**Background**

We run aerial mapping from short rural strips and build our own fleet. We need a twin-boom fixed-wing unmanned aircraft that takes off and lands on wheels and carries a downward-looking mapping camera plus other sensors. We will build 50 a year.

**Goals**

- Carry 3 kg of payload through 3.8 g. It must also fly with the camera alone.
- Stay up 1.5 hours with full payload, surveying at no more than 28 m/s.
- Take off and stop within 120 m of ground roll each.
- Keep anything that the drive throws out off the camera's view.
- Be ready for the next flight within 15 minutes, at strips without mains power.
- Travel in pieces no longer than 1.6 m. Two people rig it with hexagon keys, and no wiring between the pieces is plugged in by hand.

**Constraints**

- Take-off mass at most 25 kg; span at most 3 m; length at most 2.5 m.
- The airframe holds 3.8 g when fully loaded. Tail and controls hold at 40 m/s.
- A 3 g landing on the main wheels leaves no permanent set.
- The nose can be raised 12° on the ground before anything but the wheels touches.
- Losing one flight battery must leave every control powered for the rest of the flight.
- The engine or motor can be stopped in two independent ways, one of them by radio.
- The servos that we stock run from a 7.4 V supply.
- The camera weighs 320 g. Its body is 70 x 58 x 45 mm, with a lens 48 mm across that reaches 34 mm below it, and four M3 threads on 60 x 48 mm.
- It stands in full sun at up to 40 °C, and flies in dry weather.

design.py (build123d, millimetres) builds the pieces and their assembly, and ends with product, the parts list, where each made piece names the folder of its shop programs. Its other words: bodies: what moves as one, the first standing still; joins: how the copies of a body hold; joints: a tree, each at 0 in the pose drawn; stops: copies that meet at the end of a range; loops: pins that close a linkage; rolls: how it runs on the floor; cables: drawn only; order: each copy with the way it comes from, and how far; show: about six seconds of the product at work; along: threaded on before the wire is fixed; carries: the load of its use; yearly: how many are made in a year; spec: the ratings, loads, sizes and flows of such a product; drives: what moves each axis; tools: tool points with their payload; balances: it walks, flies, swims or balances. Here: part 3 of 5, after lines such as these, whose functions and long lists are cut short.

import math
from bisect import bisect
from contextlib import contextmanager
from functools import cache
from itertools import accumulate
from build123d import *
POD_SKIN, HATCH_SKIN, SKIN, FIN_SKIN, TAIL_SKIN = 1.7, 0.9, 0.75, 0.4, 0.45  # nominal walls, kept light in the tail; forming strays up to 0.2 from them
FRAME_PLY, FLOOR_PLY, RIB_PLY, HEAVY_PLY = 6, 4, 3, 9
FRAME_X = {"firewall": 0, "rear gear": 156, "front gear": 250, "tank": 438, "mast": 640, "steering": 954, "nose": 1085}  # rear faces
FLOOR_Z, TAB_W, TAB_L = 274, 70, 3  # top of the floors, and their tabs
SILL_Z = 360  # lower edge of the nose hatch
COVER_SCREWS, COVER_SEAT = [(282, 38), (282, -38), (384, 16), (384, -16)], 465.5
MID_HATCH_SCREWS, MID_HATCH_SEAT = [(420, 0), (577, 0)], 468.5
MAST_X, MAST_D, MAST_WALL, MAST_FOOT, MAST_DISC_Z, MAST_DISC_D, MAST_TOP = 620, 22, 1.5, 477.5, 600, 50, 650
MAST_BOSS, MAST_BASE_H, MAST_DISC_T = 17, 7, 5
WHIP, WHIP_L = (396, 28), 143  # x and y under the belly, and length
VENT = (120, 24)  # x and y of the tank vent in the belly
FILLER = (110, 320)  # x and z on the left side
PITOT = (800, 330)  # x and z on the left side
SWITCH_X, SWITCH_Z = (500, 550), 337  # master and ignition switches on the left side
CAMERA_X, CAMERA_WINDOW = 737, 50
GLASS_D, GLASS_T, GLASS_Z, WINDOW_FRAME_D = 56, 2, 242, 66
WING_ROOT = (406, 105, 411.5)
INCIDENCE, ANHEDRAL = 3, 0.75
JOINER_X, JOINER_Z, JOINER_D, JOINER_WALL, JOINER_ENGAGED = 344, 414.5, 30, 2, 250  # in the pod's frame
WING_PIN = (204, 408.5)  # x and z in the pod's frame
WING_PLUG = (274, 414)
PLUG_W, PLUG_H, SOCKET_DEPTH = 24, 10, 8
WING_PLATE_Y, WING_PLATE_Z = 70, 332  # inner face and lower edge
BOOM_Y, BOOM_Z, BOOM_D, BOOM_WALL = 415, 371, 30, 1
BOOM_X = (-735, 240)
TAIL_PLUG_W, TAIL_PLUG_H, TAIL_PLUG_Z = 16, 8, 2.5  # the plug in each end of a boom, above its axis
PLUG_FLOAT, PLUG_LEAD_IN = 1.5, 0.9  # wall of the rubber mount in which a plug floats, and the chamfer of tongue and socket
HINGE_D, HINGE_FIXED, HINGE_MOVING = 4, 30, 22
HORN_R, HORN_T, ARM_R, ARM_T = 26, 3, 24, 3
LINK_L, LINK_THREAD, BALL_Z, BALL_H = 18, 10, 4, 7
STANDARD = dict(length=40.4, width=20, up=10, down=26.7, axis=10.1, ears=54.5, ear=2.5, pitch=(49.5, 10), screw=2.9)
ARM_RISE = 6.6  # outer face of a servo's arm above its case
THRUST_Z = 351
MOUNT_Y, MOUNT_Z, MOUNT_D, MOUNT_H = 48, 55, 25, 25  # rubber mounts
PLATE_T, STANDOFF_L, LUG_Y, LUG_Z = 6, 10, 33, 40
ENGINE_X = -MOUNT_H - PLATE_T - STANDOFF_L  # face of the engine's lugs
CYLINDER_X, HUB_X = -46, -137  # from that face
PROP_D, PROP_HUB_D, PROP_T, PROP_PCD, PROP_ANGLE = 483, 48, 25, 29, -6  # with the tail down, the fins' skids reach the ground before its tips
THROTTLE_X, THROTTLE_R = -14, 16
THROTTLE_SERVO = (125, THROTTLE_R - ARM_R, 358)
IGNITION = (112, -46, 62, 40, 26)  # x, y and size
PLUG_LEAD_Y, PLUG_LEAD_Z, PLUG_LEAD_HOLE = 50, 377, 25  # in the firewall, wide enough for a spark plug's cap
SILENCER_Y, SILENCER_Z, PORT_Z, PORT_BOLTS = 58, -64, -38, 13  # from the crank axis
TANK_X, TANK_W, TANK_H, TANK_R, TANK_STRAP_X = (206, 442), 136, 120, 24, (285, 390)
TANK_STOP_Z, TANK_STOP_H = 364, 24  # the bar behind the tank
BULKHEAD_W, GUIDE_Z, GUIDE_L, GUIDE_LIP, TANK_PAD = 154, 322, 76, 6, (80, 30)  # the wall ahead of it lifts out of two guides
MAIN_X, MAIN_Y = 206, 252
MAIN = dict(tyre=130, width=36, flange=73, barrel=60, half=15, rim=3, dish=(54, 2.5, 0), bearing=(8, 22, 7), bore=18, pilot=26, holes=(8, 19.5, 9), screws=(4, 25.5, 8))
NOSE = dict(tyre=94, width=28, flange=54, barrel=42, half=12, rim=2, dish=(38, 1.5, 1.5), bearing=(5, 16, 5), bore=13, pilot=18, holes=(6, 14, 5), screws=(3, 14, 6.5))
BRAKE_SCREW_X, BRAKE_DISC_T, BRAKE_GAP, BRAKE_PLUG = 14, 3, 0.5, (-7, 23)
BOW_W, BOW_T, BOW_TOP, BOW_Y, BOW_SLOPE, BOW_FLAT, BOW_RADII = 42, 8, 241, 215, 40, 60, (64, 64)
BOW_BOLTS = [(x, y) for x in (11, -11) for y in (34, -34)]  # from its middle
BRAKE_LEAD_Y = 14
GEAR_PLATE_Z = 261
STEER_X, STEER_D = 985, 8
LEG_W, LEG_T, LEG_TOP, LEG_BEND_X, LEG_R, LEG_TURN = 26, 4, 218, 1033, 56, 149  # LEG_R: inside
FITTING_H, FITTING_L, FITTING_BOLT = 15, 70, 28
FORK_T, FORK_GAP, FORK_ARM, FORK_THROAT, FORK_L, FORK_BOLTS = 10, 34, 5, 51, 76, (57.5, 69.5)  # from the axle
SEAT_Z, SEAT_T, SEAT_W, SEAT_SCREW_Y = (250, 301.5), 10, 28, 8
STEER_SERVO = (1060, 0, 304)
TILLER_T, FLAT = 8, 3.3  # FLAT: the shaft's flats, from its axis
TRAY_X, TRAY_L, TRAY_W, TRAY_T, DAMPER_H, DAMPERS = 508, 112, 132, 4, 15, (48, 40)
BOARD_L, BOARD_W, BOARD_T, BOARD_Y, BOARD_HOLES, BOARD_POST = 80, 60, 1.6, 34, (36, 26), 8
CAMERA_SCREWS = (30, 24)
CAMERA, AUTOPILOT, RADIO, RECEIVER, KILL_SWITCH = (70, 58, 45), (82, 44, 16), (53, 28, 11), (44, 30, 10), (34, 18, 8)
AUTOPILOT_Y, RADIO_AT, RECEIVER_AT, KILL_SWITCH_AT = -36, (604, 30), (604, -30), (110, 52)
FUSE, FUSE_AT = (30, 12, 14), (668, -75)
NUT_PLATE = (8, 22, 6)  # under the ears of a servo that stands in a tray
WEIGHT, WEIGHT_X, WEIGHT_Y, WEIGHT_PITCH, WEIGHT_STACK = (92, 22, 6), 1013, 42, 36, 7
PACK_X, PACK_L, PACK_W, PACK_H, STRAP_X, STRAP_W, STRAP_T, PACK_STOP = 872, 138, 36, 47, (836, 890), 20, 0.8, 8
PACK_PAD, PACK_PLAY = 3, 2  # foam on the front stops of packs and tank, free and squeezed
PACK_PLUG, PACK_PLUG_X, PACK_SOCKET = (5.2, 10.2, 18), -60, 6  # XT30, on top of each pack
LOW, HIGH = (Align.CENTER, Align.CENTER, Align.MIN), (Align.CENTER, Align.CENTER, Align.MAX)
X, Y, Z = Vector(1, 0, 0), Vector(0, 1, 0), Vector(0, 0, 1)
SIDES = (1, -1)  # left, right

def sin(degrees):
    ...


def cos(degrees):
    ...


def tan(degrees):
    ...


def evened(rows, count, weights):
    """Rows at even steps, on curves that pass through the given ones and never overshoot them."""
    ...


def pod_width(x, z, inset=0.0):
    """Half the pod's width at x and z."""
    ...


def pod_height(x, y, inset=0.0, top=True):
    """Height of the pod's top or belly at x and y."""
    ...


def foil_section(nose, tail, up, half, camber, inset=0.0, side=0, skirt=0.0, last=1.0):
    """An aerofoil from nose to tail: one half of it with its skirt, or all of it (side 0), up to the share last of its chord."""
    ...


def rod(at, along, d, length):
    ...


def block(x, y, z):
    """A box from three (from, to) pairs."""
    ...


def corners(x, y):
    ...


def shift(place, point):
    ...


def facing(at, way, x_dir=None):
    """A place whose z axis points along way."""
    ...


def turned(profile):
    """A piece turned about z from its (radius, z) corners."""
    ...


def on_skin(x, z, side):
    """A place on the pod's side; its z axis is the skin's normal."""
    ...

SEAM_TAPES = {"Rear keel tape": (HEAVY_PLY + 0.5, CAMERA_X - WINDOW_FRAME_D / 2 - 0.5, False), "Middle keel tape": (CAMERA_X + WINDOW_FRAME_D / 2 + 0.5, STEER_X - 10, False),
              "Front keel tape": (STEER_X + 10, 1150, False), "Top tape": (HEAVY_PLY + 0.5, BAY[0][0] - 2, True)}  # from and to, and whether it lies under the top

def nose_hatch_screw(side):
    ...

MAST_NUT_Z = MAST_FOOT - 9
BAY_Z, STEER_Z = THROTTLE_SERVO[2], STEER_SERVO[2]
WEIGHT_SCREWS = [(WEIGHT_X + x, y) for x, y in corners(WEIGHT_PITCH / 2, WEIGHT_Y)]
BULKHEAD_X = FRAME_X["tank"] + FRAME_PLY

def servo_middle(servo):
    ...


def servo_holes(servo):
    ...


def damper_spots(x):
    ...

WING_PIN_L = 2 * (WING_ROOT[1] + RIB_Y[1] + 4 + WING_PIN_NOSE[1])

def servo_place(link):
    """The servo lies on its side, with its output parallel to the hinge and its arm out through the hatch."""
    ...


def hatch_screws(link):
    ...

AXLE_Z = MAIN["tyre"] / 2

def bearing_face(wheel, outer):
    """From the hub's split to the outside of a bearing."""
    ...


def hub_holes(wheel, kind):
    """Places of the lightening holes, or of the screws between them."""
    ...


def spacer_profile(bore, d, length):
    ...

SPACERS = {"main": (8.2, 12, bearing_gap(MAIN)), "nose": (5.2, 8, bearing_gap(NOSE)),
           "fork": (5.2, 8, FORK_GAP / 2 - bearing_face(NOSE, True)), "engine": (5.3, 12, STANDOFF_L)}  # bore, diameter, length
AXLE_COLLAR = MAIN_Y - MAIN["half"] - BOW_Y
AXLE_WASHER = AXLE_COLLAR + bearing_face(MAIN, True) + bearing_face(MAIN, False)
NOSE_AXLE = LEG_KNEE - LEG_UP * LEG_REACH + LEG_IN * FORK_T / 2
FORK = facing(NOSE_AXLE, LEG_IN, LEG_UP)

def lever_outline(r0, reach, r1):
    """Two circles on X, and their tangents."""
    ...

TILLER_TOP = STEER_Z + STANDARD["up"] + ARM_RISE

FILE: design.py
SEAT_BACK = FRAME_X["steering"] + FRAME_PLY - STEER_X
SEAT_THREAD = 12


def seat_outline():
    with BuildSketch() as outline:
        Circle(SEAT_W / 2)
        Rectangle(-SEAT_BACK, SEAT_W, align=(Align.MAX, Align.CENTER))
    return outline.sketch


def make_steering_seat():
    with BuildPart() as seat:
        with BuildSketch():
            add(seat_outline())
            Circle(5, mode=Mode.SUBTRACT)  # H7, for an 8 x 10 flanged bush
        extrude(amount=SEAT_T)
        with Locations(*[facing((SEAT_BACK, side * SEAT_SCREW_Y, SEAT_T / 2), X) for side in SIDES]):  # tapped M4
            add(turned([(0, 0), (2, 0), (2, SEAT_THREAD), (1.65, SEAT_THREAD), (1.65, SEAT_THREAD + 2.5), (0, SEAT_THREAD + 3.5)]), mode=Mode.SUBTRACT)
    return seat.part


SHAFT_R, STUD_R = STEER_D / 2 - 0.02, STEER_D / 2 - 0.005  # running in the bushes, and a close fit in the leg fitting
SHAFT_Z = (LEG_TOP - LEG_T - 11, LEG_TOP + FITTING_H, SEAT_Z[0] - 1, TILLER_TOP)  # lower end, collar from and to, upper end
STEER_SHAFT = [(0, SHAFT_Z[0]), (3.2, SHAFT_Z[0]), (STUD_R, SHAFT_Z[0] + 0.8), (STUD_R, SHAFT_Z[1]), (7, SHAFT_Z[1]), (7, SHAFT_Z[2]),
               (SHAFT_R, SHAFT_Z[2]), (SHAFT_R, SHAFT_Z[3] - 0.5), (SHAFT_R - 0.5, SHAFT_Z[3]), (0, SHAFT_Z[3])]  # M8 at the lower end
SHAFT_FLATS, FLAT_L = (LEG_TOP + FITTING_H / 2, TILLER_TOP - TILLER_T / 2), 6  # they face aft; each set screw stands between the shoulders of its flat


def make_steering_shaft():
    with BuildPart() as shaft:
        add(turned(STEER_SHAFT))
        with Locations(*[(-FLAT - 1, 0, z) for z in SHAFT_FLATS]):
            Box(2, STEER_D, FLAT_L, mode=Mode.SUBTRACT)
    return shaft.part


# ---------------------------------------------------------------- engine mounting
def make_engine_plate():
    with BuildPart() as plate:
        with BuildSketch(Plane.YZ) as outline:
            Rectangle(2 * LUG_Y + 12, 2 * LUG_Z + 16)
            for y, z in corners(MOUNT_Y, MOUNT_Z):
                SlotCenterPoint((y - math.copysign(9, y), z - math.copysign(9, z)), (y, z), MOUNT_D - 1)
            with Locations((0, 4)):
                RectangleRounded(48, 70, 6, mode=Mode.SUBTRACT)  # carburettor
            with Locations(*corners(MOUNT_Y, MOUNT_Z)):
                Circle(3.3, mode=Mode.SUBTRACT)
            with Locations(*corners(LUG_Y, LUG_Z)):
                Circle(2.75, mode=Mode.SUBTRACT)
        extrude(amount=PLATE_T)
    return plate.part


def make_engine_standoff():
    return turned(spacer_profile(*SPACERS["engine"]))


WASHER_T = 5
PROP_WASHER = [(5.1, 0), (PROP_HUB_D / 2 - 1, 0), (PROP_HUB_D / 2 - 1, WASHER_T - 2), (PROP_HUB_D / 2 - 3, WASHER_T), (5.1, WASHER_T)]
PROP_BOLTS = [(PROP_PCD / 2 * cos(a), PROP_PCD / 2 * sin(a)) for a in (45, 135, 225, 315)]


def make_propeller_washer():
    with BuildPart() as washer:
        add(turned(PROP_WASHER))
        with Locations(*[(*p, WASHER_T) for p in PROP_BOLTS]):
            Hole(2.65)
    return washer.part


# ---------------------------------------------------------------- standard parts
def socket_screw(head, d, length):
    """head: its (radius, z) corners, from the shank up."""
    top = head[-1][1]
    with BuildPart() as screw:
        add(turned([(0, -length), (0.39 * d, -length), (d / 2, 0.11 * d - length), *head, (0, top)]))
        with BuildSketch(Plane.XY.offset(top)):
            RegularPolygon(0.3 * d, 6, major_radius=False)
        extrude(amount=-0.35 * d, mode=Mode.SUBTRACT)
    return screw.part


def make_cap_screw(d, length):
    r = {3: 5.5, 4: 7, 5: 8.5, 6: 10}[d] / 2
    return socket_screw([(d / 2, 0), (r, 0), (r, 0.9 * d), (r - 0.1 * d, d)], d, length)


def make_button_screw(d, length):
    r, h = {3: 5.7, 4: 7.6, 6: 10.5}[d] / 2, 0.55 * d
    return socket_screw([(d / 2, 0), (r, 0), (r, 0.15 * h), (0.9 * r, 0.4 * h), (0.68 * r, 0.75 * h), (0.42 * r, h)], d, length)


def make_countersunk_screw(d, length):
    return socket_screw([(d / 2, -0.62 * d), (1.12 * d, 0)], d, length)


def make_set_screw(d, length):
    return socket_screw([(d / 2, 0)], d, length)


def make_tapping_screw(d, length):
    r, h = 0.95 * d, 0.83 * d
    with BuildPart() as screw:
        add(turned([(0, -length), (0.1 * d, -length), (d / 2, 0.8 * d - length), (d / 2, 0), (r, 0), (r, 0.58 * h), (0.66 * r, h), (0, h)]))
        with Locations((0, 0, h)):
            for angle in (0, 90):
                Box(d, 0.2 * d, 0.5 * h, rotation=(0, 0, angle), align=HIGH, mode=Mode.SUBTRACT)
    return screw.part


def make_thumb_screw(d, length):
    with BuildPart() as screw:
        add(turned([(0, -length), (d / 2 - 0.6, -length), (d / 2, 0.6 - length), (d / 2, 0), (d, 0), (d, 10), (2 * d, 10), (2 * d, 14.5), (2 * d - 0.5, 15), (0, 15)]))
        with BuildSketch(Plane.XY.offset(15)):
            RegularPolygon((d - 1) / 2, 6, major_radius=False)
        extrude(amount=-d, mode=Mode.SUBTRACT)
    return screw.part


def make_threaded_rod(d, length):
    return turned([(0, -length), (d / 2, -length), (d / 2, 0), (0, 0)])


def hexagon_nut(d, flats, height, collar=0.0):
    with BuildPart() as nut:
        with BuildSketch():
            RegularPolygon(flats / 2, 6, major_radius=False)
        extrude(amount=height)
        if collar:
            Cylinder(0.47 * flats, collar, align=LOW)
        Hole(d / 2)
    return nut.part


def make_lock_nut(d):
    return hexagon_nut(d, *{3: (5.5, 2.4, 4), 4: (7, 3.2, 5), 5: (8, 4.7, 6.2), 6: (10, 5.2, 7), 8: (13, 6.8, 9.2)}[d])


def ring(bore, d, low, high):
    return turned([(bore / 2, low), (d / 2, low), (d / 2, high), (bore / 2, high)])


WASHERS = {4: (4.3, 9, 0.8), 6: (6.4, 12, 1.6)}  # bore, diameter, thickness


def make_washer(d):
    bore, outside, thickness = WASHERS[d]
    return ring(bore, outside, 0, thickness)


def make_board_standoff():
    flats = 5.5
    with BuildPart() as standoff:
        Cylinder(0.59 * flats, BOARD_POST, align=LOW)
        chamfer(standoff.edges().filter_by(GeomType.CIRCLE), 0.08 * flats)
        with BuildSketch():
            RegularPolygon(flats / 2, 6, major_radius=False, rotation=30)
        extrude(amount=BOARD_POST, mode=Mode.INTERSECT)
        Cylinder(1.5, BOARD_POST, align=LOW, mode=Mode.SUBTRACT)
    return standoff.part


def make_insert(d, length):
    return ring(d, d + 1, -length, 0)


def make_bearing_ring(wheel, outer):
    bore, d, width = wheel["bearing"]
    parting = bore + 0.32 * (d - bore)
    return ring(parting + 0.1, d, 0, width) if outer else ring(bore, parting, 0, width)


def make_flanged_bush():
    return turned([(4, -9), (4.55, -9), (5, -8.2), (5, 0), (7.5, 0), (7.5, 1), (4, 1)])


TEE_NUTS = {6: (9, 19, 1.3, 7.9), 4: (5, 15, 1.1, 5.4)}  # height, flange, sheet, barrel


def make_tee_nut(d):
    height, flange, sheet, barrel = TEE_NUTS[d]
    with BuildPart() as nut:
        add([ring(d, barrel, sheet - height, sheet), ring(d, flange, 0, sheet)])
        with PolarLocations((flange + barrel) / 4, 3):
            Hole(d / 4)  # the resin keys into these
    return nut.part


BUFFERS = {6: (MOUNT_D, MOUNT_H, 12, 8), 4: (15, DAMPER_H, 10, 4)}  # diameter, height, stud, tapped depth


def make_rubber_mount(d):
    outside, height, stud, depth = BUFFERS[d]
    return turned([(0, -stud), (d / 2, -stud), (d / 2, 0), (outside / 2, 0), (outside / 2, height), (d / 2, height), (d / 2, height - depth), (0, height - depth)])


# ---------------------------------------------------------------- bought units
def make_servo_case(servo):
    with BuildPart() as case:
        with Locations((servo_middle(servo), 0, servo["up"])):
            Box(servo["length"], servo["width"], servo["up"] + servo["down"], align=HIGH)
        fillet(case.edges().filter_by(Axis.Z), 1)
        with BuildSketch():
            with Locations((servo_middle(servo), 0)):
                RectangleRounded(servo["ears"], servo["width"], 1.5)
            with Locations(*servo_holes(servo)):
                Circle(servo["screw"] / 2 + 0.15, mode=Mode.SUBTRACT)
        extrude(amount=servo["ear"])
        with Locations((0, 0, servo["up"])):
            Cylinder(6.5, 1.6, align=LOW)
            Cylinder(3, 4, mode=Mode.SUBTRACT)
    return case.part


def make_servo_output(servo, angles=(0,)):
    """The 25-tooth spline with its clamped aluminium arm, tapped M3."""
    top = servo["up"] + ARM_RISE
    with BuildPart() as output:
        with BuildSketch(Plane.XY.offset(top)):
            for angle in angles:
                add(lever_outline(5, ARM_R, 3.2), rotation=angle)
            with Locations(*[(ARM_R * cos(angle), ARM_R * sin(angle)) for angle in angles]):
                Circle(1.5, mode=Mode.SUBTRACT)
        extrude(amount=-ARM_T)
        add(rod((0, 0, top), -Z, 5.9, ARM_RISE + 1.95))
    return output.part


BALL_R = 3.2


def make_link_body():
    with BuildPart() as link:
        Cylinder(4.5, 4)
        add(Solid.make_cone(1.9, 2.75, 4, Plane((3.5, 0, 0), z_dir=X)))
        add(rod((7.5, 0, 0), X, 5.5, LINK_L - 7.5))
        add(rod((LINK_L, 0, 0), -X, 3, LINK_THREAD), mode=Mode.SUBTRACT)
        Sphere(BALL_R + 0.04, mode=Mode.SUBTRACT)
    return link.part


def make_link_ball():
    with BuildPart() as ball:
        Sphere(BALL_R)
        add(rod((0, 0, -BALL_Z), Z, 4.4, BALL_H))
        Hole(1.52)
    return ball.part


def make_hinge_fixed():
    with BuildPart() as leg:
        add([rod((0, -0.9, 0), Y, 4.4, 1.8), rod((0, -2.3, 0), Y, 1.2, 4.6), block((0, 3.5), (-0.9, 0.9), (-1.5, 1.5)), rod((3, 0, 0), X, HINGE_D, HINGE_FIXED - 3)])
    return leg.part


def make_hinge_moving():
    with BuildPart() as leg:
        add([rod((0, -2.3, 0), Y, 4.4, 4.6), block((-3, 0), (-2, 2), (-1.2, 1.2)), rod((-2.6, 0, 0), -X, HINGE_D, HINGE_MOVING - 2.6)])
        add([block((-2.4, 3), (-0.95, 0.95), (-3, 3)), rod((0, -3, 0), Y, 1.28, 6)], mode=Mode.SUBTRACT)
    return leg.part


def make_socket(width, height):
    with BuildPart() as socket:
        Box(width, height, SOCKET_DEPTH, align=HIGH)
        Box(width - 4, height - 4, 6, align=HIGH, mode=Mode.SUBTRACT)
        chamfer(socket.faces().sort_by(Axis.Z)[-1].inner_wires()[0].edges(), PLUG_LEAD_IN)
    return socket.part


def make_plug(width, height):
    with BuildPart() as plug:
        Box(width, height, HEAVY_PLY, align=LOW)
        Box(width - 4.4, height - 4.4, 5.5, align=HIGH)
        chamfer(plug.edges().group_by(Axis.Z)[0], PLUG_LEAD_IN)
    return plug.part


def make_plug_mount(width, height):
    with BuildPart() as mount:
        with BuildSketch():
            Rectangle(width + 2 * PLUG_FLOAT, height + 2 * PLUG_FLOAT)
            Rectangle(width, height, mode=Mode.SUBTRACT)
        extrude(amount=HEAVY_PLY)
    return mount.part


def make_tyre(wheel):
    """The barrel stretches its bead, and the flanges squeeze it, by 0.5 a side."""
    bead, flange, crown = wheel["barrel"] / 2 - 0.5, wheel["flange"] / 2 + 0.3, wheel["tyre"] / 2
    inner, half = wheel["half"] - wheel["rim"] + 0.5, wheel["width"] / 2
    with BuildPart() as tyre:
        with BuildSketch(Plane.XZ):
            with BuildLine():
                Polyline((flange, -inner), (bead, -inner), (bead, inner), (flange, inner))
                Line((crown, -half / 4), (crown, half / 4))
                for side in SIDES:
                    Spline((flange, side * inner), (0.42 * crown + 0.58 * flange, side * half), (crown - 4.5, side * 0.76 * half), (crown, side * half / 4),
                           tangents=((0.4, side), (0, -side)))
            make_face()
        revolve(axis=Axis.Z)
        if wheel is MAIN:
            with Locations((0, 0, 0.72 * half), (0, 0, -0.72 * half)):
                with PolarLocations(crown, 36):
                    Box(11, 2.5, 0.6 * half, mode=Mode.SUBTRACT)  # tread
    return tyre.part


BRAKE_H = AXLE_COLLAR - BRAKE_DISC_T - BRAKE_GAP


def make_brake_coil():
    with BuildPart() as coil:
        add(turned([(6.5, 0), (25, 0), (28, 3), (28, BRAKE_H), (6.5, BRAKE_H)]))
        add([rod((side * BRAKE_SCREW_X, 0, 0), Z, 3, 8) for side in SIDES], mode=Mode.SUBTRACT)
    return coil.part


def make_brake_disc():
    """It floats on the heads of the hub's screws, which turn it, so the coil can pull it across the gap."""
    with BuildPart() as disc:
        add(ring(24, 60, 0, BRAKE_DISC_T))
        with Locations(*[(*p, BRAKE_DISC_T) for p in hub_holes(MAIN, "screws")]):
            Hole(2.9)
    return disc.part


def make_brake_plug():
    with BuildPart() as plug:
        add([rod((0, 0, -BOW_T), Z, 4.4, BOW_T), rod((0, 0, 0), Z, 9, 4), block((-5, 26), (-5.5, 5.5), (3, 10))])
    return plug.part


THROTTLE_TOP = THROTTLE_SERVO[2] + STANDARD["up"] + ARM_RISE - THRUST_Z
PLUG_CAP_Y, CAP_END = 122, CYLINDER_X + 26


def make_engine():
    """Its lugs lie at x = 0, and the crankshaft points aft."""
    with BuildPart() as engine:
        with BuildSketch(Plane.YZ):
            Circle(33)
            for lug in corners(LUG_Y, LUG_Z):
                SlotCenterPoint((lug[0] / 2, lug[1] / 2), lug, 13)
        extrude(amount=-11)
        with Locations(facing((0, 0, 0), -X)):
            add(turned([(0, 0), (31, 0), (31, 11), (36, 14), (36, 24), (31, 27), (31, 78), (20, 94), (16, 106), (7.55, 106), (7.55, 96), (0, 96)]))
        add(rod((CYLINDER_X, -100, 0), Y, 44, 200))
        for side in SIDES:
            for k in range(10):  # cooling fins
                with BuildSketch(Plane.XZ.offset(-side * (41 + 6.5 * k))):
                    with Locations((CYLINDER_X - 4, 0)):
                        RectangleRounded(*((76, 64) if 1 < k < 8 else (66, 56)), 16)
                extrude(amount=1, both=True)
            add(rod((CYLINDER_X, side * 100, 0), Y * side, 14, 10))  # spark plug and its cap
            add([rod((CYLINDER_X, side * 110, 0), Y * side, 17, 21), rod((CYLINDER_X, side * PLUG_CAP_Y, 0), X, 11, CAP_END - CYLINDER_X)])
            add(block((CYLINDER_X - 20, CYLINDER_X + 20), (side * (SILENCER_Y - 10), side * (SILENCER_Y + 10)), (PORT_Z, -10)))
            add([rod((CYLINDER_X + x, side * SILENCER_Y, PORT_Z), Z, d, 11) for x, d in ((-PORT_BOLTS, 5), (0, 14), (PORT_BOLTS, 5))], mode=Mode.SUBTRACT)
        add([block((-102, -88), (-7, 7), (10, 27)), rod((-66, 0, 20), Z, 7, 22)])  # timing sensor, pulse nipple
        add([block((0, 37), (-15, 15), (-15, 14)), rod((26, 0, -15), -Z, 4, 5)])  # carburettor and its fuel nipple
        add([rod((37, 0, 0), -X, 18, 6), rod((THROTTLE_X - ENGINE_X, 0, 15), -Z, 5.1, 4)], mode=Mode.SUBTRACT)
        add([rod((0, y, z), -X, 5, 11) for y, z in corners(LUG_Y, LUG_Z)], mode=Mode.SUBTRACT)
    return engine.part

def make_crankshaft():
    """Its end with the propeller hub: z = 0 on the hub's face, 10 mm pilot, 4 x M5."""
    with BuildPart() as crank:
        add(turned([(0, HUB_X + 96.1), (7.5, HUB_X + 96.1), (7.5, -29), (11, -27), (19.5, -13), (22, -6), (22, 0), (5, 0), (5, PROP_T + 6), (4, PROP_T + 7), (0, PROP_T + 7)]))
        add([rod((*p, 0), -Z, 5, 12) for p in PROP_BOLTS], mode=Mode.SUBTRACT)
    return crank.part


def make_throttle_lever():
    with BuildPart() as lever:
        with BuildSketch(Plane.XY.offset(THROTTLE_TOP)):
            add(lever_outline(4.5, THROTTLE_R, 3.2))
            with Locations((THROTTLE_R, 0)):
                Circle(1.5, mode=Mode.SUBTRACT)
        extrude(amount=-ARM_T)
        add(rod((0, 0, 11.05), Z, 5, THROTTLE_TOP - 11.05))
    return lever.part


def make_silencer():
    """Its flange lies at z = 0, under the exhaust port."""
    drop = SILENCER_Z - PORT_Z
    with BuildPart() as can:
        add(rod((-55, 0, drop), X, 44, 83))
        fillet(can.edges().filter_by(GeomType.CIRCLE), 4)
        add([block((-20, 20), (-10, 10), (-12, 0)), rod((-34, 0, drop), -Z, 22, 63)])
        add([rod((-34, 0, drop), -Z, 19, 63), rod((0, 0, 0), -Z, 14, -drop), rod((-34, 0, drop), X, 7, 34)], mode=Mode.SUBTRACT)
        for side in SIDES:
            add([rod((side * PORT_BOLTS, 0, 0), -Z, 5.3, 8), rod((side * PORT_BOLTS, 0, -8), -Z, 9.5, 50)], mode=Mode.SUBTRACT)
    return can.part


BLADE = [(8, 42, 10, 4), (45, 33, 6.5, 38), (85, 42, 4, 33), (135, 48, 2.6, 23), (190, 41, 1.5, 16.5), (226, 27, 0.7, 14), (PROP_D / 2, 10, 0.3, 13)]  # radius, chord, half thickness, angle


def make_propeller():
    sections = []
    for r, width, half, angle in evened(BLADE, 14, (1, 1, 0, 0)):
        along, middle = Vector(0, cos(angle), -sin(angle)), Vector(r, 0, PROP_T / 2)
        sections.append(foil_section(middle + along * 0.42 * width, middle - along * 0.58 * width, along.cross(X), half, 0.02 * width))
    with BuildPart() as propeller:
        Cylinder(PROP_HUB_D / 2, PROP_T, align=LOW)
        with PolarLocations(0, 2):
            add(Solid.make_loft(sections))
        Hole(5.02)
        with Locations(*PROP_BOLTS):
            Hole(2.6)
    return propeller.part


def cased(size, corner=2):
    with BuildPart() as case:
        with BuildSketch():
            RectangleRounded(size[0], size[1], corner)
        extrude(amount=size[2])
    return case.part


def make_pad(width, height):
    with BuildPart() as pad:
        Box(PACK_PAD, width, height, align=(Align.MAX, Align.CENTER, Align.MIN))
    return pad.part


def make_battery_pack():
    with BuildPart() as pack:
        add(cased((PACK_L, PACK_W, PACK_H), 3))
        with Locations((PACK_PLUG_X, 0, PACK_H)):
            Box(PACK_PLUG[0] - 0.04, PACK_PLUG[1] - 0.04, PACK_SOCKET, align=HIGH, mode=Mode.SUBTRACT)
    return pack.part


def make_pack_plug():
    with BuildPart() as plug:
        Box(*PACK_PLUG, align=LOW)
        chamfer(plug.edges().group_by(Axis.Z)[0], 0.5)
    return plug.part


def make_camera():
    with BuildPart() as camera:
        add([cased(CAMERA, 5), turned([(0, -30), (19, -30), (21, -34), (24, -34), (24, 0), (0, 0)])])
        add([rod((*p, 0), Z, 3, 7) for p in corners(*CAMERA_SCREWS)], mode=Mode.SUBTRACT)
    return camera.part


TANK_L, TANK_NECK_Z, NIPPLE_L = TANK_X[1] - TANK_X[0], 50, 15
NIPPLES = {"feed": (0, TANK_NECK_Z - 7), "filler": (9, TANK_NECK_Z + 5), "vent": (-9, TANK_NECK_Z + 5)}


def make_tank():
    """Its stopper faces aft, away from the electrics, with the barbed nipples of filler, vent and the short weighted pickup."""
    with BuildPart() as tank:
        Box(TANK_L, TANK_W, TANK_H, align=(Align.MIN, Align.CENTER, Align.MIN))
        fillet(tank.edges(), TANK_R)
        add(rod((0, 0, TANK_NECK_Z), -X, 36, 6))
        add([rod((0, *at), -X, 4, NIPPLE_L) for at in NIPPLES.values()])
    return tank.part


def make_fuel_filler():
    """M12 x 1 body; the capped valve stands outside, and the nipple inside."""
    return turned([(0, -20), (2, -20), (2, -10), (6, -10), (6, 0), (9, 0), (9, 1.5), (6.5, 1.5), (6.5, 5), (5.5, 6), (0, 6)])


def make_strap(width, height, corner=1):
    """Round what stands on a floor, and under that floor."""
    with BuildPart() as strap:
        with BuildSketch(Plane.YZ):
            for grow, mode in ((STRAP_T, Mode.ADD), (0, Mode.SUBTRACT)):
                with BuildSketch(mode=Mode.PRIVATE) as loop:
                    Polygon(*[(side * (width / 2 + grow), z) for side, z in ((1, -FLOOR_PLY - grow), (1, height + grow), (-1, height + grow), (-1, -FLOOR_PLY - grow))], align=None)
                    if corner > 1:
                        fillet(loop.vertices().group_by(Axis.Y)[-1], corner + grow)
                add(loop.sketch, mode=mode)
        extrude(amount=STRAP_W / 2, both=True)
    return strap.part


def make_open_strap(width, height):
    """One half of a strap that opens to let the packs in; z = 0 is the inside of its back."""
    with BuildPart() as strap:
        with BuildSketch(Plane.YZ):
            with Locations((0, -STRAP_T)):
                Rectangle(width + 2 * STRAP_T, height + STRAP_T, align=LOW[1:])
            Rectangle(width, height, align=LOW[1:], mode=Mode.SUBTRACT)
        extrude(amount=STRAP_W / 2, both=True)
    return strap.part


def make_mast_antenna():
    high = MAST_TOP - MAST_DISC_Z - MAST_DISC_T
    return turned([(0, -10), (5, -10), (5, 0), (12.5, 0), (12.5, high - 2), (10.5, high), (0, high)])


def make_whip():
    return turned([(0, -6), (3, -6), (3, 0), (4.5, 0), (4.5, 10), (2, 16), (1.5, WHIP_L - 1), (0, WHIP_L)])


def make_pitot():
    with BuildPart() as pitot:
        add([rod((0, 0, -8), Z, 6, 40), rod((0, 0, 0), Z, 14, 2), rod((-4, 0, 30), X, 6.5, 84), Solid.make_cone(3.25, 1.2, 8, Plane((80, 0, 30), z_dir=X))])
        add(rod((88, 0, 30), -X, 1.5, 30), mode=Mode.SUBTRACT)
    return pitot.part


SWITCH_PIVOT, SWITCH_TILT = 7.8, 13


def make_switch_body():
    with BuildPart() as body:
        Box(29, 17.5, 20, align=HIGH)
        Cylinder(6, 12, align=LOW)
        with Locations((-9.5, 0, -20), (0, 0, -20)):
            Box(0.8, 6.3, 8, align=HIGH)
        with Locations((0, 0, SWITCH_PIVOT)):
            Sphere(3.55, mode=Mode.SUBTRACT)
            Cone(2.04, 2.04 + 5 * tan(SWITCH_TILT), 5, align=LOW, mode=Mode.SUBTRACT)
    return body.part


def make_switch_lever():
    with BuildPart() as lever:
        Sphere(3.5)
        Cylinder(1.95, 15, align=LOW)
        with Locations((0, 0, 15)):
            Sphere(2.3)
    return lever.part


def make_grommet(d):
    """For a hole of diameter d, in which it is 0.4 tight."""
    return turned([(d / 2 - 1.2, -6), (d / 2 - 0.2, -6), (d / 2 + 0.2, -5), (d / 2 + 0.2, 0), (d / 2 + 1.5, 0), (d / 2 + 1.5, 1), (d / 2 - 1.2, 1)])


def make_split_grommet():
    """Laid round a plug lead once its cap is through the firewall, in whose hole it is 0.4 tight."""
    r = PLUG_LEAD_HOLE / 2
    with BuildPart() as grommet:
        add(turned([(r - 2.5, -HEAVY_PLY), (r - 0.3, -HEAVY_PLY), (r + 0.2, 1 - HEAVY_PLY), (r + 0.2, 0), (r + 2, 0), (r + 2, 1.5), (3.1, 1.5), (3.1, -1.5), (r - 2.5, -1.5)]))
        Box(PLUG_LEAD_HOLE, 0.3, 3 * HEAVY_PLY, align=(Align.MIN, Align.CENTER, Align.CENTER), mode=Mode.SUBTRACT)
    return grommet.part


def make_blanking_plug():
    return turned([(0, -4), (3.8, -4), (4.2, -3), (4.2, 0), (5.5, 0), (5.5, 0.8), (4, 1.4), (0, 1.4)])


# ---------------------------------------------------------------- layout: where each copy stands, what joins it and how it goes in
PLACES, BODIES, STEPS = {}, {"airframe": []}, [[]]
JOINS, JOINTS, STOPS, LOOPS, DRIVES, WHEELS = [], [], [], [], [], []
HAND = {1: "left", -1: "right"}
HERE, OVER = Location(), Rot(180, 0, 0)


class Frame:
    """Axes in the aircraft. On the right side (-1) they are the mirror image of those on the left."""

    def __init__(self, place=HERE, side=1):
        self.place, self.side = place, side

    def __mul__(self, place):
        return Frame(self.place * place, self.side)

    def point(self, *at):
        x, y, z = shift(self.place, at)
        return [x, self.side * y, z]

    def way(self, along):
        return list(Vector(self.point(*along)) - Vector(self.point(0, 0, 0)))

    def copy(self, name, place=HERE, body="airframe", **joins):
        here = self * place
        PLACES.setdefault(name, []).append(facing(here.point(0, 0, 0), here.way(Z), here.way(X)))
        label = f"{name}-{len(PLACES[name])}"
        BODIES.setdefault(body, []).append(label)
        JOINS.extend([label, other, kind] for kind, others in joins.items() for other in others)
        return label

    def put(self, labels, *moves):
        """One step of assembly. The moves lead from its place outward."""
        step = {"put": labels}
        if len(moves) == 1:
            step |= {"from": self.way(moves[0].normalized()), "travel": moves[0].length}
        elif moves:
            step["path"] = [self.way(move) for move in moves]
        STEPS[-1].append(step)

    def fit(self, name, place=HERE, *moves, body="airframe", **joins):
        label = self.copy(name, place, body, **joins)
        self.put([label], *moves)
        return label

    def fasten(self, name, places, travel, body="airframe", **joins):
        """Screws, nuts and the like, each of which comes along its own z."""
        return [(self * place).fit(name, HERE, Z * travel, body=body, **joins) for place in places]

    def screws(self, name, places, travel):
        """M4 screws, each on a washer."""
        self.fasten("Washer M4", places, 3)
        self.fasten(name, [place * Pos(0, 0, WASHERS[4][2]) for place in places], travel)

    def strap(self, name, place, floor, *around):
        """A strap is threaded through its floor's slots, and stuck to the underside."""
        label = self.copy(name, place, tie=around, glue=[floor])  # tie: it closes by hook and loop
        STEPS[-1].append({"put": [label], "in_place": "threaded"})
        return label

    @contextmanager
    def group(self, name, *moves):
        """What is built aside, and then goes in as one."""
        STEPS.append([])
        yield
        steps = STEPS.pop()
        STEPS[-1].append({"group": name, "steps": steps})
        self.put(["@" + name], *moves)

    def hinge(self, name, at, axis, on="airframe", **more):
        JOINTS.append({"name": name, "type": "hinge", "on": on, "moves": name, "at": self.point(*at), "axis": self.way(axis), **more})


POD = Frame()
SERVO_STALL, SERVO_SPEED = {"Servo": 2.0, "Mini servo": 2.1, "Steering servo": 4.0}, 375  # N m, degrees a second


def drive(joint, servo, ratio):
    """ratio: of the lever to the servo's arm. A servo may work steadily at a third of its stall torque."""
    stall = SERVO_STALL[servo[0].split(" case")[0]] * ratio
    DRIVES.append({"joint": joint, "by": servo, "rated": round(stall / 3, 2), "peak": round(stall, 2), "speed": round(SERVO_SPEED / ratio)})


def mount_servo(frame, servo, name, output, turn, *moves, bolted=False):
    """A servo on four tapping screws, or screwed to the nut plates under a tray; frame: the servo's own."""
    kind = "Steering servo" if name == "steering" else "Servo" if servo is STANDARD else "Mini servo"
    pair = [frame.copy(f"{kind} case"), frame.copy(output or f"{kind} output", Rot(0, 0, turn), f"{name} servo")]
    frame.put(pair, *moves)
    frame.fasten("Cap screw M3x12" if bolted else tapping_screw(servo), [Pos(*p, servo["ear"]) for p in servo_holes(servo)], 13)
    frame.hinge(f"{name} servo", (0, 0, 0), Z)
    return pair


def tapping_screw(servo):
    return "Tapping screw 2.9x9.5" if servo is STANDARD else "Tapping screw 2.2x6.5"


def pushrod(frame, name, ends, bodies, up, *moves, nut_way=()):
    """An M3 rod with two ball links and their jam nuts, from a servo's arm to a lever; ends: where the balls stand on them."""
    a, b = (Vector(end) + up * BALL_Z for end in ends)
    span, along = (b - a).length, (b - a).normalized()
    length = 2 * int(span / 2 - LINK_L + LINK_THREAD - 0.9)

    def link(at, way, body, *move):
        place = facing(at, up, way)
        frame.put([frame.copy("Ball link", place, name), frame.copy("Link ball", place, body)], *move)

    with frame.group(name, *moves):
        link(a, along, bodies[0])
        frame.fit(f"Pushrod M3x{length}", facing(a + along * (span + length) / 2, along), along * LINK_THREAD, body=name)
        for at, way in ((a, along), (b, -along)):
            frame.fit("Thin nut M3", facing(at + way * LINK_L, way), along * length, body=name)
        link(b, -along, bodies[1], along * LINK_THREAD)
    frame.hinge(name, a, up, on=bodies[0])  # both ends are balls, which work in one plane
    LOOPS.append({"between": [name, bodies[1]], "at": frame.point(*b), "axis": frame.way(up)})
    heads = [facing(Vector(end) + up * BALL_H, up) for end in ends]
    frame.fasten("Cap screw M3x16", heads[:1], 17, bodies[0])
    frame.put([frame.copy("Lock nut M3", facing(Vector(ends[0]) - up * ARM_T, -up), bodies[0])], -up * 7, *nut_way)
    return heads[1]


def fit_hinge_blocks(hinge, spots, face, spar):
    return [[spar, hinge.fit("Hinge block", Pos(face + FLOOR_PLY, y, 0), X * 10, glue=[spar])] for y in spots]


def fit_hinge_points(hinge, name, spots, surfaces, seats):
    for y, surface, seat in zip(spots, surfaces, seats):
        hinge.put([hinge.copy("Hinge point fixed", Pos(0, y, 0), glue=seat), hinge.copy("Hinge point moving", Pos(0, y, 0), name, glue=[surface])], X * 35)


def fit_linkage(hinge, name, link, hatch, surfaces, throw):
    """Horn, servo on its hatch and pushrod of a control surface."""
    servo, ahead, seat, y = link
    hinge.fit("Control horn", Pos(0, y - HORN_T / 2, 0), -Z * 15, body=name, glue=surfaces)
    with hinge.group(f"{name} hatch", -Z * 35):
        hinge.fit(hatch)
        pair = mount_servo(hinge * servo_place(link), servo, name, None, 90, -Y * 35)
    hinge.fasten(tapping_screw(servo), [facing(p, -Z) for p in hatch_screws(link)], 15)
    arm = shift(servo_place(link), (0, ARM_R, servo["up"] + ARM_RISE))
    head = pushrod(hinge, f"{name} rod", (arm, (0, y, -HORN_R)), (f"{name} servo", name), Y, -Z * 20)
    hinge.fasten("Cap screw M3x16", [head], 17, name)
    hinge.fasten("Lock nut M3", [facing((0, y - HORN_T, -HORN_R), -Y)], 7, name)
    hinge.hinge(name, (0, y, 0), Y, range=[-throw, throw])
    drive(name, pair, HORN_R / ARM_R)


def build_pod():
    """Frames and floors slot together from the firewall forward. The straps are threaded while both sides are open; then the two skins close over them."""
    bonded = []

    def stack(name, place):
        bonded.append(POD.fit(name, place, *([X * 50] if bonded else []), glue=bonded[-1:]))
        return bonded[-1]

    def frame(name):
        return stack(f"{name.capitalize()} frame", Pos(FRAME_X[name], 0, 0))

    def blind_nuts(spots, top, floor):
        POD.fasten("Tee nut M4", [Pos(*p, top - FLOOR_PLY) * OVER for p in spots], 6, glue=[floor])
        return floor

    def nut_plates(servo, tray):
        for x in sorted({x for x, _ in servo_holes(STANDARD)}):
            POD.fit("Servo nut plate", Pos(*servo) * Pos(x, 0, -FLOOR_PLY - NUT_PLATE[2] / 2), -Z * 8, glue=[tray])

    floor = Pos(0, 0, FLOOR_Z - FLOOR_PLY)
    firewall = stack("Firewall", HERE)
    POD.fasten("Tee nut M6", [facing((HEAVY_PLY, y, THRUST_Z + z), X) for y, z in corners(MOUNT_Y, MOUNT_Z)], 10, glue=[firewall])
    nut_plates(THROTTLE_SERVO, stack("Bay tray", Pos(0, 0, BAY_Z - FLOOR_PLY)))
    wing_frames = [frame("rear gear")]
    plate = stack("Gear plate", Pos(0, 0, GEAR_PLATE_Z))
    POD.fasten("Tee nut M6", [Pos(MAIN_X + x, y, GEAR_PLATE_Z + HEAVY_PLY) for x, y in BOW_BOLTS], 10, glue=[plate])
    wing_frames.append(frame("front gear"))
    tank_floor = stack("Tank floor", floor)
    wing_frames.append(frame("tank"))
    for side, turn in zip(SIDES, (HERE, OVER)):
        POD.fit("Bulkhead guide", Pos(BULKHEAD_X, side * BULKHEAD_W / 2, GUIDE_Z) * turn, X * 10, glue=wing_frames[-1:])
    blind_nuts(damper_spots(TRAY_X), FLOOR_Z, stack("Avionics floor", floor))
    frame("mast")
    nose_floor = blind_nuts(damper_spots(CAMERA_X), FLOOR_Z, stack("Nose floor", floor))
    rear, front = PACK_X - PACK_L / 2, PACK_X + PACK_L / 2 + PACK_PLAY
    stops = [POD.fit("Battery stop", Pos(x, 0, FLOOR_Z), Z * 10, glue=[nose_floor]) for x in (rear - PACK_STOP / 2, front + PACK_STOP / 2)]
    POD.fit("Battery pad", Pos(front, 0, FLOOR_Z), -X * 10, glue=stops[1:])
    nose_frames = [frame("steering")]
    for z, bush in zip(SEAT_Z, (OVER, Pos(0, 0, SEAT_T))):
        seat = POD * Pos(STEER_X, 0, z)
        seat.fasten("Steering bush", [bush], 11, press=[seat.fit("Steering seat", HERE, X * 20)])
        seat.screws("Cap screw M4x16", [facing((SEAT_BACK - FRAME_PLY, side * SEAT_SCREW_Y, SEAT_T / 2), -X) for side in SIDES], 18)
    nut_plates(STEER_SERVO, blind_nuts(WEIGHT_SCREWS, STEER_Z, stack("Steering tray", Pos(0, 0, STEER_Z - FLOOR_PLY))))
    nose_frames.append(frame("nose"))
    plates = {side: POD.fit("Wing plate", Pos(0, side * (WING_PLATE_Y + FLOOR_PLY / 2), 0), Z * 110, glue=wing_frames) for side in SIDES}
    POD.fit("Tank stop", Pos(TANK_X[0], 0, TANK_STOP_Z), Y * 160, glue=plates.values())
    bonded.append(POD.fit("Sill", Pos(0, 0, SILL_Z - FLOOR_PLY), Z * 60, glue=nose_frames))
    tank = POD.fit("Fuel tank", Pos(TANK_X[0], 0, FLOOR_Z), X * 350, Z * 10, X * 150, Z * 210)  # it can come out this way later, through the nose hatch
    for x in TANK_STRAP_X:
        POD.strap("Tank strap", Pos(x, 0, FLOOR_Z), tank_floor, tank)
    for x in STRAP_X:
        POD.strap("Battery strap", Pos(x, 0, FLOOR_Z - FLOOR_PLY), nose_floor)

    bonded.remove(plate)  # it lies in the bilge, between its two frames
    skins = {1: POD.fit("Pod half left", HERE, Y * 120, glue=bonded)}
    laps = [POD.fit(name, HERE, -Y * 120, glue=[skins[1]]) for name in SEAM_TAPES]
    with POD.group("camera window", Z * 3, -Y * 140):
        laps.append(POD.fit("Window frame", glue=[skins[1]]))
        POD.fit("Window glass", Pos(CAMERA_X, 0, GLASS_Z), Z * 10, glue=laps[-1:])
    deck_frame, bridge = (POD.fit(name, HERE, -Y * 220, glue=[skins[1]]) for name in ("Deck frame", "Mast bridge"))
    for name, x in zip(("master switch", "ignition switch"), SWITCH_X):
        switch = POD * facing((x, pod_width(x, SWITCH_Z, POD_SKIN) - 0.03, SWITCH_Z), Y, X)
        pair = [switch.copy("Switch"), switch.copy("Switch lever", Pos(0, 0, SWITCH_PIVOT) * Rot(0, -SWITCH_TILT, 0), name)]
        switch.put(pair, -Z * 40)
        switch.fasten("Panel nut", [Pos(0, 0, POD_SKIN + 0.03)], 30)
        switch.hinge(name, (0, 0, SWITCH_PIVOT), Y, range=[0, 2 * SWITCH_TILT], holds_by=pair)
    filler = POD * on_skin(*FILLER, 1)
    filler.fit("Fuel filler", HERE, Z * 22)
    filler.fasten("Panel nut", [Pos(0, 0, -POD_SKIN - 0.15) * OVER], 20)
    skins[-1] = POD.fit("Pod half right", HERE, -Y * 120, glue=[*bonded, *laps, skins[1], deck_frame, bridge])
    # press: the brass inserts are melted in
    POD.fasten("Insert M3x4", [Pos(*p, COVER_SEAT) for p in COVER_SCREWS] + [Pos(*MID_HATCH_SCREWS[0], MID_HATCH_SEAT)], 20, press=[deck_frame])
    POD.fasten("Insert M3x4", [Pos(*MID_HATCH_SCREWS[1], MID_HATCH_SEAT)] + [nose_hatch_screw(side) * Pos(0, 0, -HATCH_SKIN - 0.12) for side in SIDES], 20, press=[bridge])
    fairings = []
    for side in SIDES:
        root = Frame(HERE, side)
        fairings.append(root.fit(f"Root fairing {HAND[side]}", HERE, Y * 50, glue=[skins[side], plates[side]]))
        root.fit("Wing socket", PLUG_PLACE, Y * 12, glue=fairings[-1:])
    POD.fit("Pod sleeve", facing((JOINER_X, -WING_ROOT[1], JOINER_Z), Y), Y * 220, glue=[*fairings, *plates.values()])
    POD.fit("Wing pin", facing((WING_PIN[0], -WING_PIN_L / 2, WING_PIN[1]), Y), Y * 380, glue=[*fairings, *plates.values()])
    POD.fit("Gear saddle", HERE, -Z * 30, glue=[*skins.values(), plate])
    POD.fit("Pitot probe", facing((PITOT[0], pod_width(PITOT[0] - 7, PITOT[1]), PITOT[1]), Y, X), Y * 12, glue=[skins[1]])
    POD.fasten("Vent grommet", [Pos(*VENT, pod_height(VENT[0], VENT[1] - 5.5, top=False) - 0.05) * OVER], 8, glue=[skins[1]])
    POD.fit("Whip aerial", Pos(*WHIP, pod_height(WHIP[0], WHIP[1] - 5, top=False) - 0.05) * OVER, -Z * 10, glue=[skins[1]])


CHORD_LINE = (cos(INCIDENCE), 0, sin(INCIDENCE))
PLUG_PLACE = facing((WING_PLUG[0], WING_ROOT[1], WING_PLUG[1]), Y, CHORD_LINE)
RAISED = Pos(0, TAIL_PLUG_Z, 0)


def boom_end(side, end):
    """The rear (0) or front (1) end of a boom; z points into it, and y up."""
    way = -1 if end else 1
    return POD * facing((BOOM_X[end], side * BOOM_Y, BOOM_Z), X * way, Y * way)


def build_wheel(hub, wheel, name, kind):
    """hub: its frame at the split, z outward. Gives back the inner half."""
    size = "608" if wheel is MAIN else "625"

    def bearing(half, outer):
        seat = hub * (HERE if outer else OVER) * Pos(0, 0, bearing_face(wheel, outer) - wheel["bearing"][2])
        seat.put([seat.copy(f"Bearing {size} outer ring", HERE, name, press=[half]), seat.copy(f"Bearing {size} inner ring", HERE, carrier)], Z * 12)

    carrier = "airframe" if wheel is MAIN else "steering"
    outer = hub.fit(f"{kind} hub outer", body=name)
    bearing(outer, True)
    tyre = hub.fit(f"{kind} tyre", HERE, -Z * 35, body=name, press=[outer])
    hub.fit(f"{kind} bearing spacer", Pos(0, 0, wheel["bearing"][2] - bearing_face(wheel, False)), -Z * 30, body=carrier)
    inner = hub.fit(f"{kind} hub inner", OVER, -Z * 25, body=name)
    bearing(inner, False)
    screws = [OVER * Pos(*p, bearing_face(wheel, False)) for p in hub_holes(wheel, "screws")]
    hub.fasten("Cap screw M3x20" if wheel is MAIN else "Countersunk screw M3x16", screws, 28, name)
    hub.hinge(name, (0, 0, 0), Z * round(hub.way(Z)[1]), on=carrier)
    WHEELS.append([name, tyre])
    return inner


def fit_brake_disc(hub, name, wheel, inner, coil):
    """The coil's pull of 330 N is the load that moves it: 2 N m at a mean radius of 20 and a friction of 0.3. Without current it floats."""
    face = bearing_face(MAIN, False)
    disc = hub.fit("Brake disc", OVER * Pos(0, 0, face), -Z * 10, body=name)
    JOINTS.append({"name": name, "type": "slide", "on": wheel, "moves": name, "at": hub.point(0, 0, -face), "axis": hub.way(-Z), "range": [0, BRAKE_GAP], "holds_by": "load"})
    STOPS.extend({"joint": name, "at": at, "between": [disc, other]} for at, other in ((0, inner), (BRAKE_GAP, coil)))


def build_main_gear():
    bow = POD.fit("Main bow", Pos(MAIN_X, 0, 0), -Z * 20)
    bolts = [Pos(MAIN_X + x, y, BOW_TOP - BOW_T) * OVER for x, y in BOW_BOLTS]
    POD.fasten("Washer M6", bolts, 3)
    POD.fasten("Cap screw M6x40", [bolt * Pos(0, 0, WASHERS[6][2]) for bolt in bolts], 43)
    POD.fasten("Lead grommet", [Pos(MAIN_X, side * BRAKE_LEAD_Y, BOW_TOP - BOW_T) * OVER for side in SIDES], 8, press=[bow])
    for side in SIDES:
        leg = Frame(facing((MAIN_X, BOW_Y, AXLE_Z), Y, X), side)
        inside = Pos(0, 0, -BOW_T) * OVER
        leg.fit("Main axle", HERE, Z * 22)
        leg.fasten("Lock nut M8", [inside], 14)
        coil = leg.fit("Brake coil", HERE, Z * 62)
        leg.fasten("Cap screw M3x14", [inside * Pos(way * BRAKE_SCREW_X, 0) for way in SIDES], 16)
        leg.fasten("Brake plug", [inside * Pos(*BRAKE_PLUG) * Rot(0, 0, 90)], 10, glue=[bow])
        hub, wheel = leg * Pos(0, 0, MAIN_Y - BOW_Y), f"{HAND[side]} wheel"
        with leg.group(wheel, Z * 45):
            fit_brake_disc(hub, f"{HAND[side]} brake", wheel, build_wheel(hub, MAIN, wheel, "Main"), coil)
        leg.fasten("Washer M6", [Pos(0, 0, AXLE_WASHER)], 12)
        leg.fasten("Lock nut M6", [Pos(0, 0, AXLE_WASHER + WASHERS[6][2])], 10)


def build_nose_gear():
    shaft, steered = POD * Pos(STEER_X, 0, 0), dict(body="steering")
    drive("steering", mount_servo(POD * Pos(*STEER_SERVO), STANDARD, "steering", "Servo output double", 90, Z * 120, bolted=True), 1)
    with POD.group("nose gear", -Z * 100):
        shaft.fit("Steering shaft", **steered)
        shaft.fit("Leg fitting", Pos(0, 0, LEG_TOP), -Z * 35, **steered)
        shaft.fasten("Set screw M4x8", [facing((-FLAT - 8, 0, SHAFT_FLATS[0]), -X)], 10, **steered)
        POD.fit("Nose leg", HERE, -Z * 15, **steered)
        shaft.fasten("Lock nut M8", [Pos(0, 0, LEG_TOP - LEG_T) * OVER], 14, **steered)
        shaft.fasten("Cap screw M5x16", [Pos(FITTING_BOLT, 0, LEG_TOP - LEG_T) * OVER], 18, **steered)
        fork = POD * FORK
        fork.fit("Nose fork", HERE, Z * 15, **steered)
        fork.fasten("Cap screw M4x20", [Pos(x, 0, -FORK_T / 2 - LEG_T) * OVER for x in FORK_BOLTS], 22, **steered)
        fork.fasten("Lock nut M4", [Pos(x, 0, FORK_T / 2) for x in FORK_BOLTS], 8, **steered)
        with fork.group("nose wheel", -X * 60):
            build_wheel(POD * facing(NOSE_AXLE, -Y, X), NOSE, "nose wheel", "Nose")
            fork.fasten("Fork spacer", [facing(Y * side * bearing_face(NOSE, True), Y * side) for side in SIDES], 10, **steered)
        fork.fasten("Cap screw M5x55", [facing(-Y * (FORK_GAP / 2 + FORK_ARM), -Y)], 57, **steered)
        fork.fasten("Lock nut M5", [facing(Y * (FORK_GAP / 2 + FORK_ARM), Y)], 12, **steered)
    shaft.fit("Tiller", Pos(0, 0, TILLER_TOP - TILLER_T), Z * 60, **steered)
    shaft.fit("Set screw M4x6", facing((-FLAT - 6, 0, SHAFT_FLATS[1]), -X), -X * 50, Z * 160, **steered)  # on its key, through the steering frame
    for side in SIDES:
        ends = [(x, side * ARM_R, TILLER_TOP) for x in (STEER_SERVO[0], STEER_X)]
        head = pushrod(POD, f"steering rod {HAND[side]}", ends, ("steering servo", "steering"), Z, Z * 50, nut_way=(Y * side * 12 - X * 20, Z * 110))
        POD.fasten("Cap screw M3x14", [head], 15, **steered)
    shaft.hinge("steering", (0, 0, SEAT_Z[0]), Z, range=[-30, 30])


TRAY_Z = FLOOR_Z + DAMPER_H
BOARD_Z = TRAY_Z + TRAY_T + BOARD_POST


@contextmanager
def damped_tray(name, x):
    POD.fasten("Tray damper", [Pos(*p, FLOOR_Z) for p in damper_spots(x)], 14)
    tray = POD * Pos(x, 0, TRAY_Z)
    with POD.group(name.lower(), Z * 230):
        yield tray, tray.fit(name)
    tray.screws("Button screw M4x8", [Pos(*p, TRAY_T) for p in corners(*DAMPERS)], 10)


def build_equipment():
    """Bulkhead, trays, electronics, packs and trim weights come out again through the hatches."""
    with POD.group("tank bulkhead", Z * 220):
        bulkhead = POD.fit("Tank bulkhead", Pos(BULKHEAD_X, 0, 0))
        POD.fit("Tank pad", Pos(BULKHEAD_X, 0, FLOOR_Z + TANK_H / 2 - TANK_PAD[1] / 2), -X * 10, glue=[bulkhead])
    # glue: radio, receiver, fuse holder, kill switch and the straps' flaps hold by hook and loop, and the autopilot sits on foam tape
    POD.fit("Ignition fuse", Pos(*FUSE_AT, FLOOR_Z), Z * 30, X * 45 + Y * 20, Z * 180, glue=["Nose floor-1"])
    for name, at in (("Telemetry radio", RADIO_AT), ("Satellite receiver", RECEIVER_AT)):
        POD.fit(name, Pos(*at, FLOOR_Z), Z * 30, -X * 90, Z * 200, glue=["Avionics floor-1"])
    with damped_tray("Avionics tray", TRAY_X) as (tray, plate):
        posts = [Pos(x, BOARD_Y + y) for x, y in corners(*BOARD_HOLES)]
        tray.fasten("Board standoff", [post * Pos(0, 0, TRAY_T) for post in posts], 10)
        tray.fasten("Button screw M3x8", [post * OVER for post in posts], 10)
        tray.fit("Power board", Pos(0, BOARD_Y, TRAY_T + BOARD_POST), Z * 10)
        tray.fasten("Cap screw M3x5", [post * Pos(0, 0, TRAY_T + BOARD_POST + BOARD_T) for post in posts], 8)
        tray.fit("Autopilot", Pos(0, AUTOPILOT_Y, TRAY_T), Z * 20, glue=[plate])
    with damped_tray("Payload tray", CAMERA_X) as (tray, _):
        tray.fit("Camera", Pos(0, 0, TRAY_T), Z * 40)
        tray.fasten("Cap screw M3x8", [Pos(*p) * OVER for p in corners(*CAMERA_SCREWS)], 10)
    for pack in (POD * Pos(PACK_X, k * PACK_W, FLOOR_Z) for k in (1, 0, -1)):
        pack.fasten("Pack plug", [Pos(PACK_PLUG_X, 0, PACK_H - PACK_SOCKET)], 12, press=[pack.fit("Battery pack", HERE, Z * 200)])
    for number, x in enumerate(STRAP_X, 1):
        POD.fit("Battery strap flap", Pos(x, 0, FLOOR_Z + PACK_H) * OVER, Z * 150, glue=[f"Battery strap-{number}"])
    for side in SIDES:
        for k in range(WEIGHT_STACK):  # in under the sill, over the steering rods
            z = STEER_Z + k * WEIGHT[2]
            Frame(HERE, side).fit("Trim weight", Pos(WEIGHT_X, WEIGHT_Y, z), Z * (SILL_Z - 18 - z), X * 10 - Y * 20, Z * 100)
    POD.screws("Cap screw M4x50", [Pos(*p, STEER_Z + WEIGHT_STACK * WEIGHT[2]) for p in WEIGHT_SCREWS], 53)
    mast = POD * Pos(MAST_X, 0, 0)
    base = mast.fit("Mast base", Pos(0, 0, MAST_FOOT), Z * 20)
    mast.fasten("Thin nut M12x1", [Pos(0, 0, MAST_NUT_Z) * OVER], 12)
    pole = mast.fit("Mast tube", Pos(0, 0, MAST_FOOT + MAST_BASE_H), Z * 25, glue=[base])
    mast.fit("Mast disc", Pos(0, 0, MAST_DISC_Z), Z * 15, glue=[pole])
    mast.fit("Mast antenna", Pos(0, 0, MAST_DISC_Z + MAST_DISC_T), Z * 12)


ENGINE = POD * Pos(ENGINE_X, 0, THRUST_Z)
HUB = ENGINE * facing((HUB_X, 0, 0), -X, (0, cos(PROP_ANGLE), sin(PROP_ANGLE)))


def build_power_unit():
    ignition = Pos(*IGNITION[:2], BAY_Z)
    POD.strap("Ignition strap", ignition, "Bay tray-1", POD.fit("Ignition box", ignition, Z * 14, X * 8 + Y * 25, Z * 110))
    POD.fasten("Split grommet", [facing((0, side * PLUG_LEAD_Y, PLUG_LEAD_Z), -X, Z) for side in SIDES], 12, press=["Firewall-1"])
    POD.fit("Kill switch", Pos(*KILL_SWITCH_AT, BAY_Z), Z * 120, glue=["Bay tray-1"])
    drive("throttle", mount_servo(POD * Pos(*THROTTLE_SERVO), STANDARD, "throttle", None, 90, Z * 140, bolted=True), THROTTLE_R / ARM_R)
    ends = [(x, THROTTLE_R, THRUST_Z + THROTTLE_TOP) for x in (THROTTLE_SERVO[0], THROTTLE_X)]
    head = pushrod(POD, "throttle rod", ends, ("throttle servo", "throttle"), Z, -X * 150)
    POD.fasten("Engine mount", [facing((0, y, THRUST_Z + z), -X) for y, z in corners(MOUNT_Y, MOUNT_Z)], 14)
    with POD.group("engine", -X * 45):
        unit = [ENGINE.copy("Engine"), HUB.copy("Crankshaft", body="propeller"),
                POD.copy("Throttle lever", Pos(THROTTLE_X, 0, THRUST_Z) * Rot(0, 0, 90), "throttle")]
        POD.put(unit)
        lugs = [facing((0, y, z), X) for y, z in corners(LUG_Y, LUG_Z)]
        ENGINE.fasten("Engine standoff", lugs, 12)
        ENGINE.fit("Engine plate", Pos(STANDOFF_L, 0, 0), X * 40)
        ENGINE.fasten("Cap screw M5x25", [lug * Pos(0, 0, STANDOFF_L + PLATE_T) for lug in lugs], 28)
    ENGINE.fasten("Cap screw M6x12", [facing((STANDOFF_L, y, z), -X) for y, z in corners(MOUNT_Y, MOUNT_Z)], 14)
    POD.fit("Lock nut M3", head * Pos(0, 0, -BALL_H - ARM_T) * OVER, Y * 20, body="throttle")
    POD.fasten("Cap screw M3x16", [head], 17, "throttle")
    for side in SIDES:
        port = ENGINE * Pos(CYLINDER_X, side * SILENCER_Y, PORT_Z)
        port.fit("Silencer", HERE, -Z * 20)
        port.fasten("Cap screw M5x16", [Pos(way * PORT_BOLTS, 0, -8) * OVER for way in SIDES], 60)
    POD.hinge("throttle", (THROTTLE_X, 0, THRUST_Z), Z, range=[-37.5, 37.5])
    HUB.hinge("propeller", (0, 0, 0), Z)
    DRIVES.append({"joint": "propeller", "by": unit[:2], "rated": 5.9, "peak": 6.5, "speed": 8500 * 6})
